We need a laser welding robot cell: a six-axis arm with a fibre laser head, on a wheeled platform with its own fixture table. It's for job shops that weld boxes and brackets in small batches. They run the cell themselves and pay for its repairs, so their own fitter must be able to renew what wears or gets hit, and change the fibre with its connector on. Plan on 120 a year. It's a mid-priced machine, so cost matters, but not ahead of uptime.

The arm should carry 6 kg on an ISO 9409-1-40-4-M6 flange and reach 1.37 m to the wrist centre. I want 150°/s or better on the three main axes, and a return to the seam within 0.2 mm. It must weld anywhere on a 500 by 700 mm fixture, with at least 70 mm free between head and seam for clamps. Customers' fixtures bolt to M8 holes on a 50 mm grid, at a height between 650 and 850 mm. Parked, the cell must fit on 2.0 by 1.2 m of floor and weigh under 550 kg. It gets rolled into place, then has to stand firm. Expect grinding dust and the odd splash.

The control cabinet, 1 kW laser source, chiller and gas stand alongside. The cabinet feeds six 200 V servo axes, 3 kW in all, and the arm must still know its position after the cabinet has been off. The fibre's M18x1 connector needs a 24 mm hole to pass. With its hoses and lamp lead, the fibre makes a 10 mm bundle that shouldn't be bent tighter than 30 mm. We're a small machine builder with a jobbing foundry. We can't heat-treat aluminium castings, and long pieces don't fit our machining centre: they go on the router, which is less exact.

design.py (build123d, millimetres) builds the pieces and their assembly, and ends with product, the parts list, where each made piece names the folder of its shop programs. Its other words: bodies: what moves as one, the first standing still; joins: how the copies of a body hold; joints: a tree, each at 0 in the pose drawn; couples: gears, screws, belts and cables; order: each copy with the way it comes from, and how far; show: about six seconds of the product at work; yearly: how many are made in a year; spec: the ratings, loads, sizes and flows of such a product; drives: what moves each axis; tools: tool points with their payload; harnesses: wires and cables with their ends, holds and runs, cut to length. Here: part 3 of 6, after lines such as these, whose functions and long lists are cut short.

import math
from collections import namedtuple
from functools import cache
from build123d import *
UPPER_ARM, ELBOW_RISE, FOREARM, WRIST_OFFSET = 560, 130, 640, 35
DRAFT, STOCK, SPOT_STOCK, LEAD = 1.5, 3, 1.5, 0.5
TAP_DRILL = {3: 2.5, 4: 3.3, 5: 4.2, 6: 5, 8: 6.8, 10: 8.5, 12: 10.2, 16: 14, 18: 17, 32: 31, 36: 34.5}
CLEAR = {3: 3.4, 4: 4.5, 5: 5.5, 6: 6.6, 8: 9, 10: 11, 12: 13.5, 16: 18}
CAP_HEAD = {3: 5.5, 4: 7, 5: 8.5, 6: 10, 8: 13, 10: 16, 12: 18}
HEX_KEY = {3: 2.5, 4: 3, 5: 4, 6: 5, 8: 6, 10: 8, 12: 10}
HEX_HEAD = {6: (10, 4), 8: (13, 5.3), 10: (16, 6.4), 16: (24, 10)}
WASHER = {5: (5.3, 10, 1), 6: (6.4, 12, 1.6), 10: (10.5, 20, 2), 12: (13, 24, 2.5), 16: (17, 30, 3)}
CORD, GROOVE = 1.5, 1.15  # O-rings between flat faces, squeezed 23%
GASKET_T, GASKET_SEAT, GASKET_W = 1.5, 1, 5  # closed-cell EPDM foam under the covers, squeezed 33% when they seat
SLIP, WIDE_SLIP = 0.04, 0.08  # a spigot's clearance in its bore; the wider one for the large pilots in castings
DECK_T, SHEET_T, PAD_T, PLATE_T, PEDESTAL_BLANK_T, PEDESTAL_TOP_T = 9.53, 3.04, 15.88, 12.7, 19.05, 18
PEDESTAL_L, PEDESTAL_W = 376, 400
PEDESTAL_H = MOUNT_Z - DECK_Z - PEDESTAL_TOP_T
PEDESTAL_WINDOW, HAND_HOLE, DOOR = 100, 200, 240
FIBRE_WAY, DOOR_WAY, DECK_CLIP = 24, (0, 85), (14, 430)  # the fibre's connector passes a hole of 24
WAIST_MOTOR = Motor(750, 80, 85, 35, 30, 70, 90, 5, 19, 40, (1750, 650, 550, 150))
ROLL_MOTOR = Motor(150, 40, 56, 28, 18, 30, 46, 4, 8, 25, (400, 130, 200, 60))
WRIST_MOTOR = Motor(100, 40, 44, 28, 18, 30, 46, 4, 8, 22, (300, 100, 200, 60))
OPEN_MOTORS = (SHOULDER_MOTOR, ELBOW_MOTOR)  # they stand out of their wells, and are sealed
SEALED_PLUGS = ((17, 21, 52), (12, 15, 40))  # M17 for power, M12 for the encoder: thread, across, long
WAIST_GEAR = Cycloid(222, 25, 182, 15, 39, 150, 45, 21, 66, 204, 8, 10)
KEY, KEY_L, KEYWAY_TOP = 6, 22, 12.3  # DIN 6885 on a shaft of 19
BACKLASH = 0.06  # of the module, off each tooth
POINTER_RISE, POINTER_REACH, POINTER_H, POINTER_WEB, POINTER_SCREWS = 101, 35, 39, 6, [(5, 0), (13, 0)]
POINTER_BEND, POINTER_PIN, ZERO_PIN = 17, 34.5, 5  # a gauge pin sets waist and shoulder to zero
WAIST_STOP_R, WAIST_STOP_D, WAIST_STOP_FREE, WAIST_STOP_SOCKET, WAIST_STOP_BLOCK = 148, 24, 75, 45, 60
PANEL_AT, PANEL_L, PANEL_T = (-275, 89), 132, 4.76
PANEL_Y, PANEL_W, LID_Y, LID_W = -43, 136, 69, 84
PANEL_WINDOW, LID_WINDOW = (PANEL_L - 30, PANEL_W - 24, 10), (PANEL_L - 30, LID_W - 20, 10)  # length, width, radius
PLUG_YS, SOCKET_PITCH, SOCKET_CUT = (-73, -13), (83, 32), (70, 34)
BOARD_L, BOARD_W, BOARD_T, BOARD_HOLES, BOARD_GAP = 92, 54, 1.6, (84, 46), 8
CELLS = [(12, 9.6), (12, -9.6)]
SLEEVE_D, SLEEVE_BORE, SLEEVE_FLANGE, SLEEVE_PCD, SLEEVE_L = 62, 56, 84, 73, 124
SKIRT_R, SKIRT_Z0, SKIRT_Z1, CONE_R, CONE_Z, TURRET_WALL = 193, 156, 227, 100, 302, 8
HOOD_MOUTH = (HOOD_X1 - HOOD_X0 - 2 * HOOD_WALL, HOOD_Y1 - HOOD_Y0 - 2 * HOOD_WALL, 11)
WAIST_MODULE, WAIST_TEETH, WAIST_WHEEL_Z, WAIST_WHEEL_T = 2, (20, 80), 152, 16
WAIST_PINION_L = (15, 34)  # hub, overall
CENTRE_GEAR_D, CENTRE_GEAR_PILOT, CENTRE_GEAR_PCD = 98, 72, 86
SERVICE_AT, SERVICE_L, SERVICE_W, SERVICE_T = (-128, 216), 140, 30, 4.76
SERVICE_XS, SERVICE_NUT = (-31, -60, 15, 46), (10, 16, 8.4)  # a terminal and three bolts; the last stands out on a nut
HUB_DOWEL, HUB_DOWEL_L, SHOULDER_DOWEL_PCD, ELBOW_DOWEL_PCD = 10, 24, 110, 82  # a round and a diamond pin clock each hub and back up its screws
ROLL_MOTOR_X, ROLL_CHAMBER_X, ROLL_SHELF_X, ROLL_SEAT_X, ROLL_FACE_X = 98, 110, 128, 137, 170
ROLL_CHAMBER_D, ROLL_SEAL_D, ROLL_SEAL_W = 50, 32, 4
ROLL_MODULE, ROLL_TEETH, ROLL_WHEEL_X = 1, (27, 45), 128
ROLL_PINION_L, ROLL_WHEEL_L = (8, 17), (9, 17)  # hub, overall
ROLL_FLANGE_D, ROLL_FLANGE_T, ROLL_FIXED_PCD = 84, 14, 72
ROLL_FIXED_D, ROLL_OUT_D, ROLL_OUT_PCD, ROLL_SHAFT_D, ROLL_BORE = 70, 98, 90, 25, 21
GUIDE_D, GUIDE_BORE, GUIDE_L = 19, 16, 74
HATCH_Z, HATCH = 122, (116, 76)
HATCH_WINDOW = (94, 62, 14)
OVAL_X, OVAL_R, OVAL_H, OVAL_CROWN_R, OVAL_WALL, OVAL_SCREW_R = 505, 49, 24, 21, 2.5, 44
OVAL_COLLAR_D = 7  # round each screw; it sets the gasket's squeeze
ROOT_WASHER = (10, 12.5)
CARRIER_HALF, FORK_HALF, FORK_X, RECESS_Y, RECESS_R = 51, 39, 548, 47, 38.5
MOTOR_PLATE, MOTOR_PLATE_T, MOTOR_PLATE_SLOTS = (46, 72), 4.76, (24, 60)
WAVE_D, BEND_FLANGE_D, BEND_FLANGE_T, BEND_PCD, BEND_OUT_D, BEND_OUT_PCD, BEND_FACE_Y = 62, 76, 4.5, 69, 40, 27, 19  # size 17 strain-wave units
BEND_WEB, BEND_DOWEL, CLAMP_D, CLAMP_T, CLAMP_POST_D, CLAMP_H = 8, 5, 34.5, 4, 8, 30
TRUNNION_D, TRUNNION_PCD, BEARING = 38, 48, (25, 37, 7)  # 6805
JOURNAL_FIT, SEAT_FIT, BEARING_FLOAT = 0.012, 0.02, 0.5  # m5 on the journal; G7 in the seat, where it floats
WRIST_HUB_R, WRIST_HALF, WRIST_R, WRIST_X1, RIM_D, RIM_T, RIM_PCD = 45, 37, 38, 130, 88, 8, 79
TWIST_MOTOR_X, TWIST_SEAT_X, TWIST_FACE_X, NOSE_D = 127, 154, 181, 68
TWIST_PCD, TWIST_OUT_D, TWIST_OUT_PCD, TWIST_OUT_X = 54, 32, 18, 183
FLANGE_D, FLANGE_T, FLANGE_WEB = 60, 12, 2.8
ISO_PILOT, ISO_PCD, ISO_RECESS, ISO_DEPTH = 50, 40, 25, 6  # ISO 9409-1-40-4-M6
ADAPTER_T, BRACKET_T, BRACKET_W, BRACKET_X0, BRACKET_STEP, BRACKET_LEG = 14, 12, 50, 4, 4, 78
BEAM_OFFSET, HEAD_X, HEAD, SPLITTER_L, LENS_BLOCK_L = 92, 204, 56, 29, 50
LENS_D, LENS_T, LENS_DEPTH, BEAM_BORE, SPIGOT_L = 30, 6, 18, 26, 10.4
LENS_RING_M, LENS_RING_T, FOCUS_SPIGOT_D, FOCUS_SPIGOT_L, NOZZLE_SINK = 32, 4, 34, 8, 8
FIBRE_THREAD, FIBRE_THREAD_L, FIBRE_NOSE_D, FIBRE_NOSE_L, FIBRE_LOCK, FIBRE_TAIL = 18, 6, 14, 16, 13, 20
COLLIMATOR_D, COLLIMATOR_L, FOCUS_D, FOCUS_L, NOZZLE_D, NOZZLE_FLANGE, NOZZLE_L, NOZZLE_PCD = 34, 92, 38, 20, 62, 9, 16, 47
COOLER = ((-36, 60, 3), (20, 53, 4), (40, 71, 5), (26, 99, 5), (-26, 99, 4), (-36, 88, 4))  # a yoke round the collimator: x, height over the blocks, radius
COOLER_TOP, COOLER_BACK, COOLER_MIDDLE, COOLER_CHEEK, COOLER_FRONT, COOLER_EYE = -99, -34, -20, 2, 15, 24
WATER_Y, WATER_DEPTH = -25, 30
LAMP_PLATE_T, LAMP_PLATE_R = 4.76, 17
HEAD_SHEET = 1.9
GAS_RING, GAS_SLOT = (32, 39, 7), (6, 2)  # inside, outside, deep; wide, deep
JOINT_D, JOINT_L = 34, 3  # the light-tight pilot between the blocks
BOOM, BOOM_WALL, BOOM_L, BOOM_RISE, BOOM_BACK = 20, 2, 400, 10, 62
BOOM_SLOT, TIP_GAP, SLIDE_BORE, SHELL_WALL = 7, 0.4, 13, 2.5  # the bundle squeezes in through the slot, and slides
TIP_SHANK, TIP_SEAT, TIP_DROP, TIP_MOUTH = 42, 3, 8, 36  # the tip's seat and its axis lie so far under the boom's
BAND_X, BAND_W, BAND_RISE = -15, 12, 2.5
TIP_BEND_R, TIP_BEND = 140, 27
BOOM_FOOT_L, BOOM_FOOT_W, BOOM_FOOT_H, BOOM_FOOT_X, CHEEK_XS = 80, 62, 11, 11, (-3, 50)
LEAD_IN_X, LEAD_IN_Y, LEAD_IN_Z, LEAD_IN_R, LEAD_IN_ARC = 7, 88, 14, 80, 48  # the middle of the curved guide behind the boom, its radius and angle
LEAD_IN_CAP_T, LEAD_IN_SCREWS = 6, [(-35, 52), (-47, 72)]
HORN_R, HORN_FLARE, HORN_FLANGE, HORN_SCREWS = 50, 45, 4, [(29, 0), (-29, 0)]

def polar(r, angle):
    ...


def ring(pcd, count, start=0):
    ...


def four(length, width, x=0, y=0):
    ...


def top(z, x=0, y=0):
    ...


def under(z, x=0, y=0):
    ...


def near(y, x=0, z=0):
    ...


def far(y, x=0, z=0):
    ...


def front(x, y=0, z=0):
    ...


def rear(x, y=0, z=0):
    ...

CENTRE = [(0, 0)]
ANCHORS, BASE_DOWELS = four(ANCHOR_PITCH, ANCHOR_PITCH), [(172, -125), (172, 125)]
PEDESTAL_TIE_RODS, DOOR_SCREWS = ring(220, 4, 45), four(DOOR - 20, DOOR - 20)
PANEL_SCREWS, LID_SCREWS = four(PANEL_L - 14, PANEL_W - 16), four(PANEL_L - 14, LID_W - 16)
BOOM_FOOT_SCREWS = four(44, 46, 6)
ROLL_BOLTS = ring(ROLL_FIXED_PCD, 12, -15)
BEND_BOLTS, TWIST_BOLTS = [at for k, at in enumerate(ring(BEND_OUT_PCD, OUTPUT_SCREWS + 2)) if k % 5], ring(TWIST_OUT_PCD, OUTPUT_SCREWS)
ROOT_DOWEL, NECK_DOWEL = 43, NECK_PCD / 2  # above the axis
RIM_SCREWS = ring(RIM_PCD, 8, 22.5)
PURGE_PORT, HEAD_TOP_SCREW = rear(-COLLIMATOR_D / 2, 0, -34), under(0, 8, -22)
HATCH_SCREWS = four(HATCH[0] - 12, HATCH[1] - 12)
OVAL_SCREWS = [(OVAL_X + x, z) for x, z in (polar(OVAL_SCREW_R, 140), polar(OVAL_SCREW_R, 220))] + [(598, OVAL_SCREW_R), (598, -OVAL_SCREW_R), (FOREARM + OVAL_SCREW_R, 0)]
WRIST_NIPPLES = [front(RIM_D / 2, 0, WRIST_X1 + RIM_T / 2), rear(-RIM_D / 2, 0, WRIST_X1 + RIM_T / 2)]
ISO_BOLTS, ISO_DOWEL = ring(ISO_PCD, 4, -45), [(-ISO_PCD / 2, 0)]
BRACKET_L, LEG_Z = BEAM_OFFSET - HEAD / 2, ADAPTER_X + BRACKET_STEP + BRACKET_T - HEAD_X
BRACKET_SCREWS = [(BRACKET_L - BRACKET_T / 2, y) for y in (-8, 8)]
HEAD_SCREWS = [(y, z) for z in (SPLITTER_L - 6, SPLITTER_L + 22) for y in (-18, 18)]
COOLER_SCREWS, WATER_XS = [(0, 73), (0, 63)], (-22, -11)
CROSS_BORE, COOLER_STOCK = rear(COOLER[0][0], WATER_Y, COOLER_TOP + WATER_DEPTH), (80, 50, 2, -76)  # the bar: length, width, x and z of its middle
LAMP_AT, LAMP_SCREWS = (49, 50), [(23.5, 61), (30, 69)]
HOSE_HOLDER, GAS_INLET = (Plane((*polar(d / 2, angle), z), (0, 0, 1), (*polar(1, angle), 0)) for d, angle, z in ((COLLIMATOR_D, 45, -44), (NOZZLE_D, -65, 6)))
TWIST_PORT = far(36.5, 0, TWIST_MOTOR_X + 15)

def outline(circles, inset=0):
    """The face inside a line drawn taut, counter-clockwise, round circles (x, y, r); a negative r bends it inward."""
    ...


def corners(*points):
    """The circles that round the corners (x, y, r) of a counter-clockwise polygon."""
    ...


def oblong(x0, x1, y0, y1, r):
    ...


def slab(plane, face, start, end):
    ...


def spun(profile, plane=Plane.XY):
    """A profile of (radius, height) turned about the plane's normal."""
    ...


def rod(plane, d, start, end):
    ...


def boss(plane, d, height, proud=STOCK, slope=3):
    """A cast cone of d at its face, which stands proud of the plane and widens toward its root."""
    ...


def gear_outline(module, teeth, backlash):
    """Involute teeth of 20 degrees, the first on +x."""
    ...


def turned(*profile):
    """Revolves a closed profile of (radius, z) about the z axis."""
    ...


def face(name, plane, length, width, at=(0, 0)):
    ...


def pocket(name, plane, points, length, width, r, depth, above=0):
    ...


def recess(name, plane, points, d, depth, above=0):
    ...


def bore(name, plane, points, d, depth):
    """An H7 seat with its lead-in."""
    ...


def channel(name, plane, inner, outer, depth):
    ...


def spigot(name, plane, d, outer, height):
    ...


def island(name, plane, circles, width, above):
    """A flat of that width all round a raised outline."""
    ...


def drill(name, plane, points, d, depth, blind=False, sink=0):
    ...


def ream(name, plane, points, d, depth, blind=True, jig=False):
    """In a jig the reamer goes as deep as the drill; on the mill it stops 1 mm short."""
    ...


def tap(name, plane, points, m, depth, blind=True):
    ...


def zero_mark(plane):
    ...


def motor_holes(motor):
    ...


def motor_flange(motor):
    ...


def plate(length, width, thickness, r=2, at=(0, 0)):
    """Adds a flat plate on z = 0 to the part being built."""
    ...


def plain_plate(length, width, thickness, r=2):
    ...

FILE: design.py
def make_pedestal_side():
    return plain_plate(PEDESTAL_L, PEDESTAL_H, PLATE_T, 0)


def make_pedestal_back():
    """Its hand hole leads to the fibre's coil and the waist's sleeve."""
    with BuildPart() as wall:
        with BuildSketch():
            Rectangle(PEDESTAL_L, PEDESTAL_H)
            RectangleRounded(HAND_HOLE, HAND_HOLE, 30, mode=Mode.SUBTRACT)
        extrude(amount=PLATE_T)
        tap("door screws", top(PLATE_T), DOOR_SCREWS, 5, PLATE_T, blind=False)
    return wall.part


def make_pedestal_door():
    """It is slipped over the laid fibre by its notch."""
    with BuildPart() as door:
        plate(DOOR, DOOR, SHEET_T, 8)
        with BuildSketch():
            with Locations(DOOR_WAY):
                Circle(FIBRE_WAY / 2)
                Rectangle(SLIDE_BORE, DOOR, align=(Align.CENTER, Align.MIN))
        extrude(amount=SHEET_T, mode=Mode.SUBTRACT)
        with Locations(DOOR_SCREWS):
            Hole(CLEAR[5] / 2)
    return door.part


def make_pedestal_end():
    return plain_plate(PEDESTAL_W - 2 * PLATE_T, PEDESTAL_H, PLATE_T, 0)


def make_pedestal_top():
    with BuildPart() as pedestal:
        plate(PEDESTAL_L, PEDESTAL_W, PEDESTAL_BLANK_T)
        with BuildSketch():  # the fibre rises through it
            Circle(PEDESTAL_WINDOW / 2)
        extrude(amount=PEDESTAL_BLANK_T, mode=Mode.SUBTRACT)
        drill("tie rod holes", top(PEDESTAL_BLANK_T), PEDESTAL_TIE_RODS, CLEAR[8], PEDESTAL_BLANK_T)
        pocket("robot seat", top(PEDESTAL_TOP_T), [(0, -154), (0, 154)], PEDESTAL_L + 24, 108, 10, 0, 1.5)
        pocket("robot seat", top(PEDESTAL_TOP_T), [(-148, 0), (148, 0)], 96, 240, 10, 0, 1.5)
        tap("anchor bolts", top(PEDESTAL_TOP_T), ANCHORS, 16, PEDESTAL_TOP_T, blind=False)
        ream("dowel holes", top(PEDESTAL_TOP_T), BASE_DOWELS, 10, 12)
    return pedestal.part


# ---- Base and turret fittings
def make_connector_panel():
    with BuildPart() as panel:
        with BuildSketch():
            RectangleRounded(PANEL_L, PANEL_W, 4)
            with Locations([(0, y - PANEL_Y) for y in PLUG_YS]):
                RectangleRounded(*SOCKET_CUT, 2, mode=Mode.SUBTRACT)  # heavy-duty housing, size 10 B
            with Locations(PANEL_SCREWS):
                Circle(CLEAR[4] / 2, mode=Mode.SUBTRACT)
        extrude(amount=PANEL_T)
        tap("socket screws", top(PANEL_T), [p for y in PLUG_YS for p in four(*SOCKET_PITCH, 0, y - PANEL_Y)], 4, PANEL_T, blind=False)
    return panel.part


def gasket_frame(length, width, r):
    """Lies round a window of these sizes, with 0.25 mm of play in its seat."""
    band = GASKET_W - 0.25
    with BuildPart() as gasket:
        with BuildSketch():
            RectangleRounded(length + 2 * band, width + 2 * band, r + band)
            RectangleRounded(length, width, r, mode=Mode.SUBTRACT)
        extrude(amount=GASKET_T)
    return gasket.part


def make_panel_gasket():
    return gasket_frame(*PANEL_WINDOW)


def make_lid_gasket():
    return gasket_frame(*LID_WINDOW)


def make_hood_gasket():
    return gasket_frame(*HOOD_MOUTH)


def make_waist_stop():
    r = (WAIST_STOP_D - SLIP) / 2
    with BuildPart() as pin:
        turned((0, -WAIST_STOP_SOCKET), (r - 1, -WAIST_STOP_SOCKET), (r, 1 - WAIST_STOP_SOCKET), (r, WAIST_STOP_FREE - 1), (r - 1, WAIST_STOP_FREE), (0, WAIST_STOP_FREE))
    return pin.part


def make_waist_pointer():
    """Reaches round the turret's skirt; at the waist's zero a gauge pin passes through it into the skirt."""
    web, reach, bend = POINTER_WEB, POINTER_REACH, POINTER_BEND
    with BuildPart() as pointer:
        with BuildSketch() as shape:
            Polygon((0, 0), (bend + web, 0), (bend + web, reach - web), (POINTER_H, reach - web), (POINTER_H, reach), (bend, reach), (bend, web), (0, web), align=None)
            fillet(shape.vertices().group_by(Axis.Y)[-1], 1.5)
        extrude(amount=DECK_T)
        drill("screw holes", far(web, 0, DECK_T / 2), POINTER_SCREWS, CLEAR[4], web)
        ream("zero pin hole", far(reach, POINTER_PIN, DECK_T / 2), CENTRE, ZERO_PIN, web, blind=False)
    return pointer.part


def make_battery_lid():
    with BuildPart() as lid:
        plate(PANEL_L, LID_W, SHEET_T, 4)
        with Locations(LID_SCREWS):
            Hole(CLEAR[4] / 2)
        drill("standoff holes", top(SHEET_T), four(*BOARD_HOLES), 4.2, SHEET_T)
    return lid.part


def make_battery_board():
    with BuildPart() as board:
        plate(BOARD_L, BOARD_W, BOARD_T, 0)
        with Locations(four(*BOARD_HOLES)):
            Hole(1.6)
        with Locations(CELLS), Locations((-2.75, -6), (-49.25, 6)):  # pegs of the AA holders
            Hole(1.3)
    return board.part


def make_cable_sleeve():
    r, inner = (SLEEVE_D - SLIP) / 2, SLEEVE_BORE / 2
    with BuildPart() as sleeve:
        turned((inner + 3, -4), (SLEEVE_FLANGE / 2, -4), (SLEEVE_FLANGE / 2, 0), (r, 0), (r, SLEEVE_L - 2), (r - 0.8, SLEEVE_L), (inner + 1, SLEEVE_L), (inner, SLEEVE_L - 2), (inner, 0))
        drill("screw holes", under(-4), ring(SLEEVE_PCD, 4, 45), CLEAR[4], 4)
    return sleeve.part


def teeth(module, count, start, end):
    """Cuts the gaps of a spur gear into the blank being built."""
    gaps = Face(Wire.make_circle(module * (count / 2 + 3))) - gear_outline(module, count, BACKLASH * module)
    extrude(Pos(0, 0, start) * gaps, end - start, dir=(0, 0, 1), mode=Mode.SUBTRACT)


def hubbed(bore_d, hub_d, tip_d, hub_l, length):
    """A gear blank with its hub on z = 0."""
    r = bore_d / 2
    turned((r + LEAD, 0), (hub_d / 2, 0), (hub_d / 2, hub_l), (tip_d / 2, hub_l), (tip_d / 2, length), (r + LEAD, length), (r, length - LEAD), (r, LEAD))


def make_waist_wheel():
    tip, r = WAIST_MODULE * (WAIST_TEETH[1] / 2 + 1), CENTRE_GEAR_PILOT / 2
    with BuildPart() as wheel:
        turned((r + LEAD, 0), (tip, 0), (tip, WAIST_WHEEL_T), (68, WAIST_WHEEL_T), (62, 10), (r, 10), (r, LEAD))
        drill("screw holes", top(10), ring(CENTRE_GEAR_PCD, 6), CLEAR[5], 10)
        teeth(WAIST_MODULE, WAIST_TEETH[1], 0, WAIST_WHEEL_T)
    return wheel.part

def make_waist_pinion():
    with BuildPart() as pinion:
        hubbed(WAIST_MOTOR.shaft, 34, WAIST_MODULE * (WAIST_TEETH[0] + 2), *WAIST_PINION_L)
        with BuildSketch():
            Rectangle(KEYWAY_TOP, KEY, align=(Align.MIN, Align.CENTER))
        extrude(amount=WAIST_PINION_L[1], mode=Mode.SUBTRACT)
        tap("set screw", rear(-17, 0, 8), CENTRE, 5, 8.5, blind=False)
        teeth(WAIST_MODULE, WAIST_TEETH[0], *WAIST_PINION_L)
    return pinion.part


def make_service_plate():
    with BuildPart() as service:
        plate(SERVICE_L, SERVICE_W, SERVICE_T, 4)
        with Locations([(x, 0) for x in SERVICE_XS]):
            Hole(CLEAR[10] / 2)
    return service.part


# ---- Elbow and wrist fittings
def make_elbow_hatch():
    with BuildPart() as hatch:
        plate(*HATCH, PANEL_T, 8)
        drill("screw holes", top(PANEL_T), HATCH_SCREWS, CLEAR[4], PANEL_T)
    return hatch.part


def make_hatch_gasket():
    return gasket_frame(*HATCH_WINDOW)


def make_roll_wheel():
    with BuildPart() as wheel:
        hubbed(ROLL_SHAFT_D, 38, ROLL_MODULE * (ROLL_TEETH[1] + 2), *ROLL_WHEEL_L)
        tap("set screw", front(19, 0, 4.5), CENTRE, 4, 7.5, blind=False)
        teeth(ROLL_MODULE, ROLL_TEETH[1], *ROLL_WHEEL_L)
    return wheel.part


def make_roll_pinion():
    with BuildPart() as pinion:
        hubbed(ROLL_MOTOR.shaft, 20, ROLL_MODULE * (ROLL_TEETH[0] + 2), *ROLL_PINION_L)
        tap("set screw", front(10, 0, 4), CENTRE, 4, 7, blind=False)
        teeth(ROLL_MODULE, ROLL_TEETH[0], *ROLL_PINION_L)
    return pinion.part


def make_guide_tube():
    """Keeps the wires off the roll reducer's fast hollow shaft; pressed in, 0.06 tight."""
    r, inner = GUIDE_D / 2, GUIDE_BORE / 2
    with BuildPart() as guide:
        turned((inner + 1.5, -3), (12, -3), (12, 0), (r + 0.03, 0), (r + 0.03, 6), (r - 0.1, 7), (r - 0.1, GUIDE_L), (inner + 0.5, GUIDE_L), (inner, GUIDE_L - 10), (inner, -1))
    return guide.part


def make_root_washer():
    """Fills the end of a scallop in the forearm, so that the screw's load spreads over all of it."""
    with BuildPart() as washer:
        plate(*ROOT_WASHER, SHEET_T)
        Hole(WASHER[5][0] / 2)
    return washer.part


def make_motor_plate():
    """Its slots set the belt's tension."""
    with BuildPart() as mount:
        with BuildSketch():
            RectangleRounded(*MOTOR_PLATE, 7)
            Circle(WRIST_MOTOR.pilot / 2 + 0.15, mode=Mode.SUBTRACT)
            with Locations(four(*MOTOR_PLATE_SLOTS)):
                SlotOverall(8, 4.8, mode=Mode.SUBTRACT)
        extrude(amount=MOTOR_PLATE_T)
        tap("motor screws", top(MOTOR_PLATE_T), motor_holes(WRIST_MOTOR), 4, MOTOR_PLATE_T, blind=False)
    return mount.part


def make_trunnion():
    r, journal, shoulder = (TRUNNION_D - SLIP) / 2, (BEARING[0] + JOURNAL_FIT) / 2, RECESS_Y - WRIST_HALF + 1
    end = shoulder + BEARING[2]
    with BuildPart() as trunnion:
        turned((14, -4), (29, -4), (29, 0), (r, 0), (r, shoulder - 3), (14, shoulder), (journal, shoulder), (journal, end - LEAD), (journal - LEAD, end), (10.8, end), (10, end - 2), (10, 2))
        drill("screw holes", under(-4), ring(TRUNNION_PCD, 4, 45), CLEAR[4], 4)
    return trunnion.part


def make_bend_clamp():
    """Spreads the load of the bend's output screws over the wrist's web and shuts the dowels in; the twist motor's leads are tied to its post, whose end takes the earth lug."""
    r, post = CLAMP_D / 2, CLAMP_POST_D / 2
    with BuildPart() as clamp:
        turned((0, 0), (r - LEAD, 0), (r, LEAD), (r, CLAMP_T), (post, CLAMP_T), (post, CLAMP_H - LEAD), (post - LEAD, CLAMP_H), (0, CLAMP_H))
        drill("screw holes", under(0), BEND_BOLTS, CLEAR[4], CLAMP_T)
        tap("earth screw", top(CLAMP_H), CENTRE, 4, 9)
    return clamp.part


def oval_dome(wall):
    with BuildPart() as shape:
        with BuildSketch(front(OVAL_X)) as half:
            with BuildLine():
                Polyline((OVAL_CROWN_R, OVAL_H - wall), (0, OVAL_H - wall), (0, 0), (OVAL_R - wall, 0), (OVAL_R - wall - 0.2, 6 - wall / 3))
                RadiusArc((OVAL_R - wall - 0.2, 6 - wall / 3), (OVAL_CROWN_R, OVAL_H - wall), wall - 44)
            make_face()
        extrude(half.sketch, (FOREARM - OVAL_X) / 2)
        revolve(half.sketch, Axis((OVAL_X, 0, 0), (0, 0, 1)), 90)
        mirror(about=Plane.XZ)
        mirror(about=front((OVAL_X + FOREARM) / 2))
    return shape.part


def oval_scallops():
    return [boss(under(3, x, y), 10.5, OVAL_H, 0, 16) for x, y in OVAL_SCREWS]


def make_oval_cover():
    with BuildPart() as cover:
        add(oval_dome(0))
        room = oval_dome(OVAL_WALL) - [boss(under(0, x, y), 13, OVAL_H, 1, 16) for x, y in OVAL_SCREWS]
        seams = [e for e in room.edges() if e.geom_type in (GeomType.BSPLINE, GeomType.HYPERBOLA) and e.center().Z > 1]
        add(room.fillet(1.3, seams), mode=Mode.SUBTRACT)
        add(oval_scallops(), mode=Mode.SUBTRACT)
        add([boss(under(-GASKET_SEAT, x, y), OVAL_COLLAR_D - 0.2, GASKET_SEAT, 0) for x, y in OVAL_SCREWS])
        with Locations(OVAL_SCREWS):
            Hole(CLEAR[4] / 2)
    return cover.part


def make_oval_gasket():
    with BuildPart() as gasket:
        with BuildSketch():
            with Locations(((OVAL_X + FOREARM) / 2, 0)):
                SlotCenterToCenter(FOREARM - OVAL_X, 2 * OVAL_R)
                SlotCenterToCenter(FOREARM - OVAL_X, 2 * RECESS_R, mode=Mode.SUBTRACT)
            with Locations(OVAL_SCREWS):
                Circle(OVAL_COLLAR_D / 2, mode=Mode.SUBTRACT)
        extrude(amount=GASKET_T)
    return gasket.part


def make_twist_housing():
    """Each nipple feeds the wave generator's bearing by a way of its own; spent grease comes back along the hub to the plug."""
    r, rim, pilot = (WAVE_D - SLIP) / 2, WRIST_X1 + RIM_T, WRIST_MOTOR.pilot / 2
    start, end = TWIST_MOTOR_X + GROOVE, TWIST_SEAT_X - GROOVE
    with BuildPart() as housing:
        turned((pilot + 2, TWIST_MOTOR_X), (r - LEAD, TWIST_MOTOR_X), (r, TWIST_MOTOR_X + LEAD), (r, WRIST_X1), (RIM_D / 2, WRIST_X1), (RIM_D / 2, rim - LEAD), (RIM_D / 2 - LEAD, rim), (36.4, rim),
               (NOSE_D / 2, TWIST_FACE_X), (WAVE_D / 2 + LEAD, TWIST_FACE_X), (WAVE_D / 2, TWIST_FACE_X - LEAD), (WAVE_D / 2, TWIST_SEAT_X), (24, TWIST_SEAT_X), (24, end), (pilot, end),
               (pilot, start + LEAD), (pilot + LEAD, start), (pilot + 2, start))
        drill("screw holes", under(WRIST_X1), RIM_SCREWS, CLEAR[3], RIM_T)
        ream("dowel hole", under(WRIST_X1, 0, RIM_PCD / 2), CENTRE, 4, RIM_T, blind=False)
        tap("motor screws", under(TWIST_MOTOR_X), ring(WRIST_MOTOR.pcd, 2, -45), 4, 8.5)
        tap("reducer screws", top(TWIST_SEAT_X), ring(TWIST_PCD, 8, 22.5), 3, 8)
        drill("way to the set screw", TWIST_PORT, CENTRE, TAP_DRILL[5], 22)
        tap("grease plug", TWIST_PORT, CENTRE, 5, 8)
        for nipple in WRIST_NIPPLES:
            drill("grease way", nipple, CENTRE, TAP_DRILL[4], RIM_D / 2 - pilot - 3, blind=True)
            tap("grease nipple", nipple, CENTRE, 4, 7)
        drill("grease ways to the reducer", top(end), ring(2 * pilot + 8, 2), 3, end - WRIST_X1 - RIM_T / 2, blind=True)
        zero_mark(far(NOSE_D / 2 + 0.2, 0, TWIST_FACE_X - 3))
    return housing.part


def make_tool_flange():
    """The heads of its screws lie below the 6 mm that a tool's spigot may take of the recess."""
    pilot, recess_r, floor = (ISO_PILOT - SLIP) / 2, ISO_RECESS / 2, FLANGE_T - ISO_DEPTH
    with BuildPart() as flange:
        turned((5, 0), (TWIST_OUT_D / 2, 0), (TWIST_OUT_D / 2, -1), (TWIST_OUT_D / 2 + LEAD, -1.5), (FLANGE_D / 2, -1.5), (FLANGE_D / 2, floor), (pilot, floor), (pilot, FLANGE_T - LEAD), (pilot - LEAD, FLANGE_T),
               (recess_r + LEAD, FLANGE_T), (recess_r, FLANGE_T - LEAD), (recess_r, FLANGE_WEB), (5, FLANGE_WEB))
        drill("output screw holes", top(FLANGE_WEB), TWIST_BOLTS, CLEAR[3], FLANGE_WEB)
        tap("tool screws", top(FLANGE_T), ISO_BOLTS, 6, FLANGE_T + 1.5, blind=False)
        ream("dowel hole", top(FLANGE_T), ISO_DOWEL, 6, 6)
        zero_mark(far(FLANGE_D / 2, 0, 2))
    return flange.part


# ---- Laser head
def make_tool_adapter():
    r, pilot = FLANGE_D / 2, ISO_PILOT / 2
    with BuildPart() as adapter:
        turned((10, 0), (pilot, 0), (pilot, -3), (pilot + LEAD, -3.5), (r, -3.5), (r, ADAPTER_T - LEAD), (r - LEAD, ADAPTER_T), (10, ADAPTER_T))
        pocket("step for the bracket", top(ADAPTER_T), [(BRACKET_X0 + 20, 0)], 40, 84, 10, ADAPTER_T - BRACKET_STEP)
        recess("counterbores", top(ADAPTER_T), ISO_BOLTS[2:], 11, 7)
        drill("screw holes", top(7), ISO_BOLTS, CLEAR[6], 7)
        ream("dowel hole", top(ADAPTER_T), ISO_DOWEL, 6, ADAPTER_T, blind=False)
    return adapter.part


def make_bracket_arm():
    with BuildPart() as arm:
        plate(BRACKET_L - BRACKET_X0, BRACKET_W, BRACKET_T, 0, ((BRACKET_L + BRACKET_X0) / 2, 0))
        drill("flange screw holes", under(0), ISO_BOLTS[:2], CLEAR[6], BRACKET_T)
        drill("leg screw holes", under(0), BRACKET_SCREWS, CLEAR[5], BRACKET_T)
        recess("counterbores", under(0), BRACKET_SCREWS, CAP_HEAD[5] + 1, 4.5)
    return arm.part


def make_bracket_leg():
    with BuildPart() as leg:
        with BuildSketch(top(LEG_Z, -(HEAD + BRACKET_T) / 2)):
            Rectangle(BRACKET_T, BRACKET_W)
        extrude(amount=BRACKET_LEG)
        back, places = rear(-HEAD / 2 - BRACKET_T), [(y, -z) for y, z in HEAD_SCREWS]
        drill("head screw holes", back, places, CLEAR[5], BRACKET_T)
        recess("counterbores", back, places, CAP_HEAD[5] + 1, 4.5)
        tap("arm screws", under(LEG_Z, -BEAM_OFFSET), BRACKET_SCREWS, 5, 10)
    return leg.part


def head_block(length, ring_t=0):
    """A square module on z = 0, with a lens seat in that end and the beam's way through it; ring_t: room for a threaded ring that holds the lens."""
    with BuildSketch(top(-1)) as square:
        RectangleRounded(HEAD, HEAD, 3)
    extrude(square.sketch, length + 2)
    face("lens end", under(0), HEAD, HEAD)
    face("joint end", top(length), HEAD, HEAD)
    recess("beam way", under(0), CENTRE, BEAM_BORE, length + 0.5)
    if ring_t:
        bore("tube seat", under(0), CENTRE, FOCUS_SPIGOT_D, FOCUS_SPIGOT_L + 0.5)
        recess("core of the ring's thread", under(FOCUS_SPIGOT_L + 0.5), CENTRE, TAP_DRILL[LENS_RING_M], 9)
        tap("lens ring", under(FOCUS_SPIGOT_L + 0.5), CENTRE, LENS_RING_M, 7)
        recess("lens seat", under(FOCUS_SPIGOT_L + 9.5), CENTRE, LENS_D, LENS_DEPTH + ring_t - FOCUS_SPIGOT_L - 9.5)
    else:
        bore("lens seat", under(0), CENTRE, LENS_D, LENS_DEPTH)
    for side in (front(HEAD / 2, 0, 5), far(HEAD / 2, 0, 5)):
        tap("set screw", side, CENTRE, 4, (HEAD - LENS_D) / 2 + 1, blind=False)


def make_collimator_block():
    with BuildPart() as block:
        head_block(SPLITTER_L + JOINT_L)
        spigot("joint pilot", top(SPLITTER_L), JOINT_D - WIDE_SLIP, 1.5 * HEAD, JOINT_L)
        tap("bracket screws", rear(-HEAD / 2), [(y, -z) for y, z in HEAD_SCREWS[:2]], 5, 10)
        tap("accessory screw", HEAD_TOP_SCREW, CENTRE, 4, 9.5)
    return block.part


def make_focus_block():
    with BuildPart() as block:
        head_block(LENS_BLOCK_L, LENS_RING_T)
        bore("joint seat", top(LENS_BLOCK_L), CENTRE, JOINT_D, JOINT_L + 0.5)
        tap("bracket screws", rear(-HEAD / 2), [(y, z - SPLITTER_L - LENS_BLOCK_L) for y, z in HEAD_SCREWS[2:]], 5, 10)
        drill("camera port", near(-HEAD / 2, 0, 33), CENTRE, 16, HEAD / 2 - 8, blind=True)
        tap("port cover screws", near(-HEAD / 2, 0, LENS_BLOCK_L / 2), four(44, 40), 3, 7.5)
    return block.part


def make_port_cover():
    with BuildPart() as cover:
        plate(HEAD - 5, LENS_BLOCK_L - 3, HEAD_SHEET)
        with Locations(four(44, 40)):
            Hole(CLEAR[3] / 2)
    return cover.part


def make_collimator_tube():
    r, spigot_r, inner = COLLIMATOR_D / 2, (LENS_D - SLIP) / 2, BEAM_BORE / 2
    with BuildPart() as tube:
        turned((7 + LEAD, -COLLIMATOR_L), (r - 1, -COLLIMATOR_L), (r, 1 - COLLIMATOR_L), (r, 0), (spigot_r, 0), (spigot_r, SPIGOT_L - 0.3), (spigot_r - 0.3, SPIGOT_L), (inner, SPIGOT_L), (inner, 0), (7, -36), (7, LEAD - COLLIMATOR_L))
        tap("cooler screws", near(-r), [(x, -z) for x, z in COOLER_SCREWS], 4, 11, blind=False)
        tap("fibre connector", under(-COLLIMATOR_L), CENTRE, FIBRE_THREAD, FIBRE_THREAD_L + 1.5)
        tap("locking screw", far(r, 0, FIBRE_LOCK - COLLIMATOR_L), CENTRE, 4, 11, blind=False)
        tap("purge port", PURGE_PORT, CENTRE, 5, 11, blind=False)
        tap("hose holder", HOSE_HOLDER, CENTRE, 4, 6)
    return tube.part


def make_focus_tube():
    spigot_r, inner, end = (FOCUS_SPIGOT_D - SLIP) / 2, BEAM_BORE / 2, FOCUS_L + NOZZLE_FLANGE
    with BuildPart() as tube:
        turned((inner, -FOCUS_SPIGOT_L), (spigot_r - 0.3, -FOCUS_SPIGOT_L), (spigot_r, 0.3 - FOCUS_SPIGOT_L), (spigot_r, 0), (FOCUS_D / 2, 0), (FOCUS_D / 2, FOCUS_L), (NOZZLE_D / 2 - 1, FOCUS_L), (NOZZLE_D / 2, FOCUS_L + 1),
               (NOZZLE_D / 2, end), (LENS_D / 2, end), (LENS_D / 2, end - 3.6), (inner, end - 3.6))
        tap("nozzle screws", top(end), ring(NOZZLE_PCD, 4, 45), 3, NOZZLE_FLANGE, blind=False)
    return tube.part


def make_gas_nozzle():
    """A ring channel feeds the argon through four slots across the cover slide and down the beam. The nozzle comes off from below with the slide lying on it."""
    r = NOZZLE_D / 2
    with BuildPart() as nozzle:
        turned((12.5, 0), (r, 0), (r, NOZZLE_L - 3), (r - 3, NOZZLE_L), (11, NOZZLE_L), (11, NOZZLE_L - 3), (12.5, NOZZLE_L - 5))
        recess("counterbores", top(NOZZLE_L), ring(NOZZLE_PCD, 4, 45), CAP_HEAD[3] + 1, NOZZLE_SINK)
        drill("screw holes", top(NOZZLE_L - NOZZLE_SINK), ring(NOZZLE_PCD, 4, 45), CLEAR[3], NOZZLE_L - NOZZLE_SINK)
        channel("ring channel", under(0), *GAS_RING)
        for sizes in ((GAS_RING[1] - 1, GAS_SLOT[0]), (GAS_SLOT[0], GAS_RING[1] - 1)):
            pocket("gas slots", under(0), CENTRE, *sizes, 2.5, GAS_SLOT[1])
        drill("gas way", GAS_INLET, CENTRE, TAP_DRILL[5], r - GAS_RING[0] / 2 - 2, blind=True)
        tap("gas inlet", GAS_INLET, CENTRE, 5, 6)
    return nozzle.part


def make_cooler():
    """It cradles the collimator and bridges its end. Water goes down one bore, across, and up the other."""
    ports, foot = under(COOLER_TOP, 0, WATER_Y), top(-min(z for _, z, _ in COOLER))
    with BuildPart() as cooler:
        with BuildSketch(far(COOLER_BACK, *COOLER_STOCK[2:])):
            Rectangle(*COOLER_STOCK[:2])
        extrude(amount=COOLER_FRONT - COOLER_BACK)
        island("front outline", far(COOLER_MIDDLE), corners(*COOLER), 24, COOLER_FRONT - COOLER_MIDDLE)
        island("rear outline", near(COOLER_MIDDLE + 1), corners(*((x, -z, r) for x, z, r in COOLER[::-1])), 24, COOLER_MIDDLE + 1 - COOLER_BACK)
        pocket("cheeks", far(COOLER_CHEEK, 0, 26 - COLLIMATOR_L), CENTRE, 104, 52, 10, 0, COOLER_FRONT - COOLER_CHEEK)
        drill("screw holes", near(COOLER_BACK), [(x, -z) for x, z in COOLER_SCREWS], CLEAR[4], -COOLER_BACK - COLLIMATOR_D / 2 + 1)
        bore("cradle", foot, CENTRE, COLLIMATOR_D + SLIP, COLLIMATOR_L + foot.origin.Z)
        recess("eye for the fibre's connector", under(COOLER_TOP), CENTRE, COOLER_EYE, -COOLER_TOP - COLLIMATOR_L + 0.5)
        drill("water bores", ports, [(x, 0) for x in WATER_XS], TAP_DRILL[5], WATER_DEPTH + 3, blind=True)
        tap("water ports", ports, [(x, 0) for x in WATER_XS], 5, 6)
        drill("cross bore", CROSS_BORE, CENTRE, TAP_DRILL[5], WATER_XS[1] - COOLER[0][0] + 2, blind=True)
        tap("plug", CROSS_BORE, CENTRE, 5, 6.5)
        tap("lamp bracket screws", far(COOLER_CHEEK), LAMP_SCREWS, 3, 7.5)
    return cooler.part


def make_lamp_bracket():
    with BuildPart() as bracket:
        with BuildSketch():
            add(outline([(22, 49, 4), (*LAMP_AT, LAMP_PLATE_R), (*LAMP_SCREWS[1], 4.5), (*LAMP_SCREWS[0], 5)]))
            with Locations(LAMP_AT):
                Circle(6.15, mode=Mode.SUBTRACT)
        extrude(amount=LAMP_PLATE_T)
        drill("screw holes", top(LAMP_PLATE_T), LAMP_SCREWS, CLEAR[3], LAMP_PLATE_T)
    return bracket.part


# ---- Fibre boom
def make_boom():
    """The fibre, which comes with its connector on, is laid in through the slot along the top. It enters by the far side and leaves by the floor."""
    end, half = BOOM_L - BOOM_BACK, BOOM / 2
    with BuildPart() as boom:
        with BuildSketch(front(-BOOM_BACK)):
            RectangleRounded(BOOM, BOOM, 3)
            RectangleRounded(BOOM - 2 * BOOM_WALL, BOOM - 2 * BOOM_WALL, 3 - BOOM_WALL, mode=Mode.SUBTRACT)
        extrude(amount=BOOM_L)
        pocket("slot", top(half, end - BOOM_L / 2), CENTRE, BOOM_L + 16, BOOM_SLOT, 3.3, BOOM_WALL + 0.5)
        pocket("way in", far(half, CHEEK_XS[0] - 36, BOOM_WALL + 1.5), CENTRE, 70, BOOM, 5, half)
        pocket("way out", under(-half, end - TIP_SHANK - 22), CENTRE, 60, SLIDE_BORE, 5, BOOM_WALL + 0.5)
        pocket("seat of the tip", under(-half, end - TIP_SHANK / 2 + 4), CENTRE, TIP_SHANK + 10, BOOM + 12, 5, half - TIP_SEAT)
        for name, side in (("near", near(-half, end + BAND_X, BAND_RISE - TIP_SEAT + 1.8)), ("far", far(half, end + BAND_X, BAND_RISE - TIP_SEAT + 1.8))):
            pocket(f"{name} window for the band", side, CENTRE, BAND_W + 4, 3.6, 1.7, BOOM_WALL + 0.5)
    return boom.part


def make_boom_foot():
    with BuildPart() as foot:
        plate(BOOM_FOOT_L, BOOM_FOOT_W, SERVICE_T, 4, (BOOM_FOOT_X, 0))
        with BuildSketch():  # an ear for the guide
            add(outline([(*BOOM_FOOT_SCREWS[3], 11), (*LEAD_IN_SCREWS[1], 8)]))
        extrude(amount=SERVICE_T)
        with Locations(BOOM_FOOT_SCREWS):
            Hole(CLEAR[5] / 2)
        tap("guide screws", top(SERVICE_T), LEAD_IN_SCREWS, 4, SERVICE_T, blind=False)
    return foot.part


def make_boom_cheek():
    with BuildPart() as cheek:
        with BuildSketch():
            Polygon(*((x, SERVICE_T) for x in CHEEK_XS), *((x, BOOM_FOOT_H + 12 + x * math.tan(math.radians(BOOM_RISE))) for x in CHEEK_XS[::-1]), align=None)
        extrude(amount=PANEL_T)
    return cheek.part


def trumpet(plane, throat):
    """A mouth that the fibre lies on as it swings, along the plane's normal."""
    centre = (HORN_R + throat / 2, 0)
    wall = Pos(centre) * ((Face(Wire.make_circle(HORN_R)) - Face(Wire.make_circle(HORN_R - SHELL_WALL))) & Face(Wire.make_polygon([(0, 0), *(polar(2 * HORN_R, a) for a in (180 - HORN_FLARE, 180))])))
    return plane * Solid.revolve(Plane.XZ * wall.face(), 360, Axis.Z)


def make_fibre_horn():
    """Two of these close round the bundle and grip it as their spigot goes into the turret's wall."""
    with BuildPart() as half:
        with BuildSketch():
            add(outline([(0, 0, FIBRE_WAY / 2 + 3), (*HORN_SCREWS[0], 6)]))
            with Locations(HORN_SCREWS[0]):
                Circle(CLEAR[5] / 2, mode=Mode.SUBTRACT)
        extrude(amount=HORN_FLANGE)
        add(spun([(0, 0), (FIBRE_WAY / 2 - 0.1, 0), (FIBRE_WAY / 2 - 0.1, 1 - TURRET_WALL), (FIBRE_WAY / 2 - 1, -TURRET_WALL), (0, -TURRET_WALL)]))
        add(rod(Plane.XY, FIBRE_BUNDLE_D, -TURRET_WALL, HORN_FLANGE), mode=Mode.SUBTRACT)
        add(trumpet(top(HORN_FLANGE), FIBRE_BUNDLE_D))
        split(bisect_by=front(0))
    return half.part


def lead_in_half(keep, block_z):
    """It turns the fibre out of the boom toward the far side, parallel to the elbow's axis."""
    mouth = far(LEAD_IN_Y, LEAD_IN_X - LEAD_IN_R, LEAD_IN_Z)
    bend = Axis((LEAD_IN_X, LEAD_IN_Y, 0), (0, 0, 1))
    with BuildPart() as half:
        with BuildSketch(top(LEAD_IN_Z)):
            add(outline([(*LEAD_IN_SCREWS[0], 7), (*LEAD_IN_SCREWS[1], 7), *((LEAD_IN_X + x, LEAD_IN_Y + y, 2) for x, y in (polar(LEAD_IN_R - 3, a) for a in (185, 180 + LEAD_IN_ARC - 5)))]))
        extrude(amount=block_z - LEAD_IN_Z)
        for d, mode in ((SLIDE_BORE + 2 * SHELL_WALL, Mode.ADD), (SLIDE_BORE, Mode.SUBTRACT)):
            with BuildSketch(mouth):
                Circle(d / 2)
            revolve(axis=bend, revolution_arc=LEAD_IN_ARC, mode=mode)
        add(trumpet(mouth, SLIDE_BORE))
        split(bisect_by=top(LEAD_IN_Z), keep=keep)
        with Locations(LEAD_IN_SCREWS):
            Cylinder(CLEAR[4] / 2, 4 * LEAD_IN_Z, mode=Mode.SUBTRACT)
    return half.part


def make_boom_guide():
    return lead_in_half(Keep.BOTTOM, SERVICE_T)


def make_guide_cap():
    return lead_in_half(Keep.TOP, LEAD_IN_Z + LEAD_IN_CAP_T)


def tip_station(angle):
    """A place on the bend of the boom's tip, x along it."""
    return Pos(0, 0, -TIP_BEND_R) * Rot(0, angle, 0) * Pos(0, 0, TIP_BEND_R)


def tip_half(split_plane):
    """A shank that is clamped under the boom's end, and a trumpet that keeps the fibre's bend gentle. Its two halves close round the laid bundle."""
    seat = TIP_DROP - TIP_SEAT
    with BuildPart() as tip:
        with BuildSketch(front(0)):
            Circle(BOOM / 2)
            Rectangle(BOOM, seat, align=(Align.CENTER, Align.MIN))
            with Locations([(side * BOOM / 2, seat) for side in (-1, 1)]):
                Rectangle(2 * BOOM_WALL + 0.6, BOOM, align=(Align.CENTER, Align.MIN), mode=Mode.SUBTRACT)
        extrude(amount=-TIP_SHANK)
        add(spun([(0, 0), (SLIDE_BORE / 2, 0), (SLIDE_BORE / 2, TIP_SHANK - 8), (SLIDE_BORE / 2 + 1.2, TIP_SHANK), (0, TIP_SHANK)], rear(0)), mode=Mode.SUBTRACT)
        for sizes, mode in ((((BOOM, 0), (BOOM + 3, 1), (BOOM + 9, 2), (TIP_MOUTH, 4)), Mode.ADD), (((SLIDE_BORE, 0), (SLIDE_BORE, 0), (SLIDE_BORE + 2, -1), (SLIDE_BORE + 7, -1)), Mode.SUBTRACT)):
            for k, (d, rise) in enumerate(sizes):
                with BuildSketch(Plane(tip_station(TIP_BEND * k / 3) * front(0, 0, rise).location)):
                    Circle(d / 2)
            loft(mode=mode)
        fillet(tip.faces().sort_by(Axis.X)[-1].outer_wire().edges(), 2)
        split(bisect_by=split_plane)
    return tip.part


def make_boom_tip():
    return tip_half(near(-TIP_GAP / 2))


def make_tip_shell():
    return tip_half(far(TIP_GAP / 2))


# ---- Standard parts
def hexagon(across, start, end, mode=Mode.ADD):
    with BuildSketch(top(start)) as flats:
        RegularPolygon(across / 2, 6, major_radius=False)
    extrude(flats.sketch, end - start, mode=mode)


def shank(m, length):
    tip = min(0.12 * m, 0.6)
    return [(m / 2, tip - length), (m / 2 - tip, -length), (0, -length)]


@cache
def make_screw(standard, m, length):
    with BuildPart() as screw:
        if standard == "ISO4762":
            add(spun([(0, m), (0.45 * CAP_HEAD[m], m), (CAP_HEAD[m] / 2, 0.9 * m), (CAP_HEAD[m] / 2, 0), (m / 2, 0), *shank(m, length)]))
            hexagon(HEX_KEY[m], 0.45 * m, m, Mode.SUBTRACT)
        elif standard == "ISO10642":
            add(spun([(0, 0), (1.12 * m, 0), (m / 2, -0.62 * m), *shank(m, length)]))
            hexagon(5, -0.44 * m, 0, Mode.SUBTRACT)
        elif standard == "ISO4017":
            add(spun([(0, 0), (m / 2, 0), *shank(m, length)]))
            hexagon(HEX_HEAD[m][0], 0, HEX_HEAD[m][1])
        else:
            add(spun([(0, 0), (m / 2, 0), *shank(m, length)]))
            hexagon(m / 2, -0.39 * length, 0, Mode.SUBTRACT)
    return screw.part


def make_washer_screw(m, length, d, t):
    """A cap screw whose washer, d across and t thick, is captive under its head."""
    with BuildPart() as screw:
        add(make_screw("ISO4762", m, length))
        add(rod(Plane.XY, d, -t, 0))
    return screw.part


def make_ring(inner, outer, height):
    with BuildPart() as washer:
        Cylinder(outer / 2, height, align=(Align.CENTER, Align.CENTER, Align.MIN))
        Hole(inner / 2)
    return washer.part


def make_nut(m, across, height):
    with BuildPart() as nut:
        hexagon(across, 0, height)
        Hole(m / 2)
    return nut.part


def make_round(*profile):
    with BuildPart() as part:
        add(spun(profile))
    return part.part


def make_dowel(d, length):
    return make_round((0, 0), (d / 2 - 0.6, 0), (d / 2, 0.6), (d / 2, length - 0.6), (d / 2 - 0.6, length), (0, length))


def make_diamond_pin(d, length, shank_l):
    """Its shank is pressed in, 0.01 tight. Its head is ground to e8 and bears on two lands only, which leaves play along x."""
    with BuildPart() as pin:
        add(make_dowel(d + 0.01, length))
        with BuildSketch(top(shank_l - 1)):
            Circle(d)
            with BuildSketch(mode=Mode.SUBTRACT):
                Circle((d - SLIP) / 2)
                Polygon((0, -0.6 * d), (0.38 * d, 0), (0, 0.6 * d), (-0.38 * d, 0), align=None, mode=Mode.INTERSECT)
        extrude(amount=length, mode=Mode.SUBTRACT)
    return pin.part


def make_o_ring(inner, cord):
    with BuildPart() as seal:
        Torus((inner + cord) / 2, cord / 2)
    return seal.part


def make_key():
    with BuildPart() as key:
        with BuildSketch(front(KEYWAY_TOP - 0.3, 0, 24)):
            SlotOverall(KEY_L, KEY, rotation=90)
        extrude(amount=-KEY)
    return key.part


def holes(plane, points, d, depth):
    add([plane.location * Pos(x, y) * rod(Plane.XY, d, -depth, 0) for x, y in points], mode=Mode.SUBTRACT)


# ---- Servo motors: flange on z = 0, shaft toward +z
def motor_case(motor, start, end):
    with BuildSketch(top(start)) as section:
        Rectangle(motor.size, motor.size)
        chamfer(section.vertices(), motor.size * (0.33 if motor.size == 40 else 0.3))
    extrude(section.sketch, end - start)


def motor_sockets(motor):
    """The mouths of the power socket and the encoder socket, both on the encoder's cap."""
    if motor.size == 40:
        return [under(-motor.stator - motor.brake - motor.encoder, x) for x in (9, -9)]
    if motor in OPEN_MOTORS:
        return [top(-motor.stator - motor.brake - 10, motor.size / 2 + 12, y) for y in (0, -19)]
    return [top(-motor.stator - motor.brake + 10, motor.size / 2 + 8, y) for y in (10, -10)]


def make_stator(motor):
    flange = motor_flange(motor)
    with BuildPart() as stator:
        motor_case(motor, -motor.stator, -flange)
        with BuildSketch():
            RectangleRounded(motor.size, motor.size, motor.size / 12)
        extrude(amount=-flange)
        add(rod(Plane.XY, motor.pilot - SLIP, 0, 3))
        holes(top(0), motor_holes(motor), CLEAR[motor.screw], flange)
        holes(top(-flange - 3), CENTRE, motor.size / 2 + 1, motor.stator - 2 * flange - 4)
        Hole(motor.shaft / 2 + 1.53)
    return stator.part

def make_rotor(motor):
    flange, r, tail = motor_flange(motor), (motor.shaft - 0.02) / 2, -motor.stator - motor.brake
    with BuildPart() as rotor:
        add(spun([(0, tail - 6), (r + 1.5, tail - 6), (r + 1.5, 5), (r, 5), (r, motor.reach - LEAD), (r - LEAD, motor.reach), (0, motor.reach)]))
        add(rod(Plane.XY, motor.size / 2, flange + 1.2 - motor.stator, -flange - 3.2))
        add(rod(top(-motor.stator), 0.7 * motor.size, -8, -4))  # brake disc
        add(rod(top(tail), 0.5 * motor.size, -6, -5))  # code disc
        if motor.size == 40:
            add(slab(front(r - 0.49, 0, motor.reach), Face.make_rect(10, 2 * motor.reach - 14), 0, 2), mode=Mode.SUBTRACT)
        else:
            add(make_key(), mode=Mode.SUBTRACT)
    return rotor.part


def make_brake(motor):
    with BuildPart() as brake:
        motor_case(motor, -motor.stator - motor.brake, -motor.stator)
        holes(top(-motor.stator), CENTRE, 0.7 * motor.size + 2, 8.3)
        holes(top(-motor.stator), CENTRE, motor.shaft + 5, motor.brake)
    return brake.part


def make_encoder(motor):
    tail = -motor.stator - motor.brake
    with BuildPart() as encoder:
        add(rod(top(tail), motor.size - 1, -motor.encoder, 0))
        fillet(encoder.edges().sort_by(Axis.Z)[0], motor.size / 12)
        if motor in OPEN_MOTORS:
            add(slab(top(tail), outline(oblong(20, motor.size / 2 + 24, -26.5, 10.5, 6)), -24, -10))
            for socket, (thread, _, _) in zip(motor_sockets(motor), SEALED_PLUGS):
                holes(socket, CENTRE, thread, 11)
        elif motor.size > 40:
            add(slab(top(tail), outline(oblong(20, motor.size / 2 + 16, -21, 21, 3)), -22, 0))
            add(slab(top(tail), outline(oblong(motor.size / 2, motor.size / 2 + 16, -21, 21, 3)), 0, 10))
        holes(top(tail), CENTRE, 0.5 * motor.size + 4, 8)
    return encoder.part


# ---- Cycloidal reducers: the case's flange sits on z = 0, the output faces +z
def make_cycloid_case(gear):
    pilot, inner, groove = (gear.pilot - WIDE_SLIP) / 2, gear.carrier / 2 + 0.03, gear.pilot / 2 - 1.6
    with BuildPart() as case:
        add(spun([(inner, -gear.pilot_l), (pilot - 1, -gear.pilot_l), (pilot, 1 - gear.pilot_l), (pilot, -6.4), (groove, -6.4), (groove, -3.6), (pilot, -3.6), (pilot, 0), (gear.d / 2, 0), (gear.d / 2, gear.flange),
                  (pilot, gear.flange), (pilot, gear.nose), (inner, gear.nose), (inner, gear.flange - 2), (inner + 5, gear.flange - 7), (inner + 5, 2), (inner, -3)]))
        holes(top(gear.flange), ring(gear.pcd, gear.count), CLEAR[gear.screw], gear.flange)
    return case.part


def make_cycloid_carrier(gear, bolts, m, grease_ways, dowels=()):
    r = (gear.carrier - SLIP) / 2
    with BuildPart() as carrier:
        add(spun([(gear.bore / 2, -gear.back), (r, -gear.back), (r, -3), (r + 5, 2), (r + 5, gear.flange - 7), (r, gear.flange - 2), (r, gear.face - LEAD), (r - LEAD, gear.face), (gear.bore / 2, gear.face)]))
        holes(top(gear.face), bolts, m, 26)
        holes(top(gear.face), grease_ways, 4, gear.face + gear.back)
        if dowels:
            holes(top(gear.face), dowels, HUB_DOWEL, HUB_DOWEL_L / 2)
        if gear is WAIST_GEAR:
            holes(under(-gear.back), CENTRE, CENTRE_GEAR_D + 0.06, 22.2)
            holes(under(14.8 - gear.back), CENTRE, CENTRE_GEAR_D + 7, 7.4)
    return carrier.part


def make_centre_gear():
    r, pilot = CENTRE_GEAR_D / 2, (CENTRE_GEAR_PILOT - SLIP) / 2
    with BuildPart() as gear:
        add(spun([(33, -28), (r + 3, -28), (r + 3, -21), (r, -21), (r, 0), (pilot, 0), (pilot, 5), (33, 5)]))
        holes(top(0), ring(CENTRE_GEAR_PCD, 6), 5, 14)
    return gear.part


def make_input_gear():
    with BuildPart() as gear:
        add(spun([(9.5, 5), (17, 5), (17, 46), (12, 50), (12, 62), (0, 62), (0, 42), (9.5, 42)]))
        add(slab(top(0, KEYWAY_TOP / 2), Face.make_rect(KEYWAY_TOP, KEY), 5, 40), mode=Mode.SUBTRACT)
        holes(rear(-17, 0, 13), CENTRE, 5, 9)
    return gear.part


# ---- Strain-wave units: the output face is z = 0, the unit lies toward +z
def make_flexspline(out_d, bolts, m, dowels=()):
    r = (out_d - SLIP) / 2
    with BuildPart() as cup:
        add(spun([(0, 0), (r, 0), (r, 4), (r + 2.5, 6.5), (r, 9), (r, 11), (21.5, 11), (21.5, 26), (20.5, 26), (20.5, 12), (0, 12)]))
        holes(under(0), bolts, m, 10)
        if dowels:
            holes(under(0), dowels, BEND_DOWEL, 7)
    return cup.part


def spline_inside(out_d):
    r = out_d / 2 + 0.03
    return [(21.55, 26.2), (21.55, 10.8), (r, 10.8), (r, 9), (r + 2.5, 6.5), (r, 4)]


def make_bend_spline():
    r, seat = (WAVE_D - SLIP) / 2, RECESS_Y - BEND_FACE_Y
    with BuildPart() as case:
        add(spun([*spline_inside(BEND_OUT_D), (BEND_OUT_D / 2 + 0.03, 3), (r, 3), (r, seat), (BEND_FLANGE_D / 2, seat), (BEND_FLANGE_D / 2, seat + BEND_FLANGE_T), (28, seat + BEND_FLANGE_T), (28, seat + 8), (6.03, seat + 8), (6.03, 26.2)]))
        holes(under(seat), ring(BEND_PCD, 8, 22.5), CLEAR[3], BEND_FLANGE_T)
    return case.part


def make_bend_generator():
    with BuildPart() as cam:
        add(spun([(0, 12.2), (6, 12.2), (6, 19), (20.45, 19), (20.45, 26), (6, 26), (6, 36.5), (3.99, 36.5), (3.99, 52), (0, 52)]))
        add(slab(front(3.5, 0, 52), Face.make_rect(10, 30), 0, 2), mode=Mode.SUBTRACT)
    return cam.part


def make_twist_spline():
    r, length = (WAVE_D - SLIP) / 2, TWIST_OUT_X - TWIST_SEAT_X
    with BuildPart() as case:
        add(spun([*spline_inside(TWIST_OUT_D)[1:], (TWIST_OUT_D / 2 + 0.03, 2), (r, 2), (r, length), (21.55, length)]))
        holes(under(2), ring(TWIST_PCD, 8, 22.5), CLEAR[3], length)
        holes(under(2), ring(TWIST_PCD, 8, 22.5), 6, 3.5)
    return case.part


def make_twist_generator():
    """On the motor's shaft, in the motor's frame."""
    with BuildPart() as cam:
        add(spun([(4, 5), (10, 5), (10, 30), (20.45, 30), (20.45, 37), (4, 37)]))
        holes(front(10, 0, 15), CENTRE, 4, 7)
    return cam.part


def make_roll_flexspline():
    r, inner = (ROLL_OUT_D - SLIP) / 2, ROLL_FIXED_D / 2 + 0.03
    with BuildPart() as hat:
        add(spun([(15.03, 0), (r, 0), (r, 18), (inner, 18), (inner, 13), (inner + 2.5, 10.5), (inner, 8), (inner, 2), (26, 2), (26, 30), (25, 30), (25, 6), (15.03, 6)]))
        holes(under(0), ring(ROLL_OUT_PCD, 4, 45), 5, 14)
        holes(under(0), [(0, ROOT_DOWEL)], 4, 5)
    return hat.part


def make_roll_spline():
    r, pilot, length = (ROLL_FIXED_D - SLIP) / 2, (ROLL_FLANGE_D - SLIP) / 2, ROLL_FACE_X - ROLL_SEAT_X
    with BuildPart() as fixed:
        add(spun([(26.05, 2.5), (r, 2.5), (r, 8), (r + 2.5, 10.5), (r, 13), (r, length - ROLL_FLANGE_T), (pilot, length - ROLL_FLANGE_T), (pilot, length - LEAD), (pilot - LEAD, length),
                  (15.03, length), (15.03, 30.2), (26.05, 30.2)]))
        holes(top(length), ROLL_BOLTS, 5, ROLL_FLANGE_T - 2)
    return fixed.part


def make_roll_generator():
    r, shoulder, end = (ROLL_SHAFT_D - 0.02) / 2, ROLL_FACE_X - ROLL_WHEEL_X, ROLL_FACE_X - ROLL_CHAMBER_X + ROLL_SEAL_W - 0.5
    with BuildPart() as cam:
        add(spun([(ROLL_BORE / 2, 0), (15, 0), (15, 6.2), (17, 6.2), (17, 22), (24.95, 22), (24.95, 30), (15, 30), (15, shoulder), (r, shoulder), (r, end - LEAD), (r - LEAD, end), (ROLL_BORE / 2, end)]))
        add(slab(front(12, 0, shoulder + 4.5), Face.make_rect(10, 8), 0, 2), mode=Mode.SUBTRACT)
    return cam.part
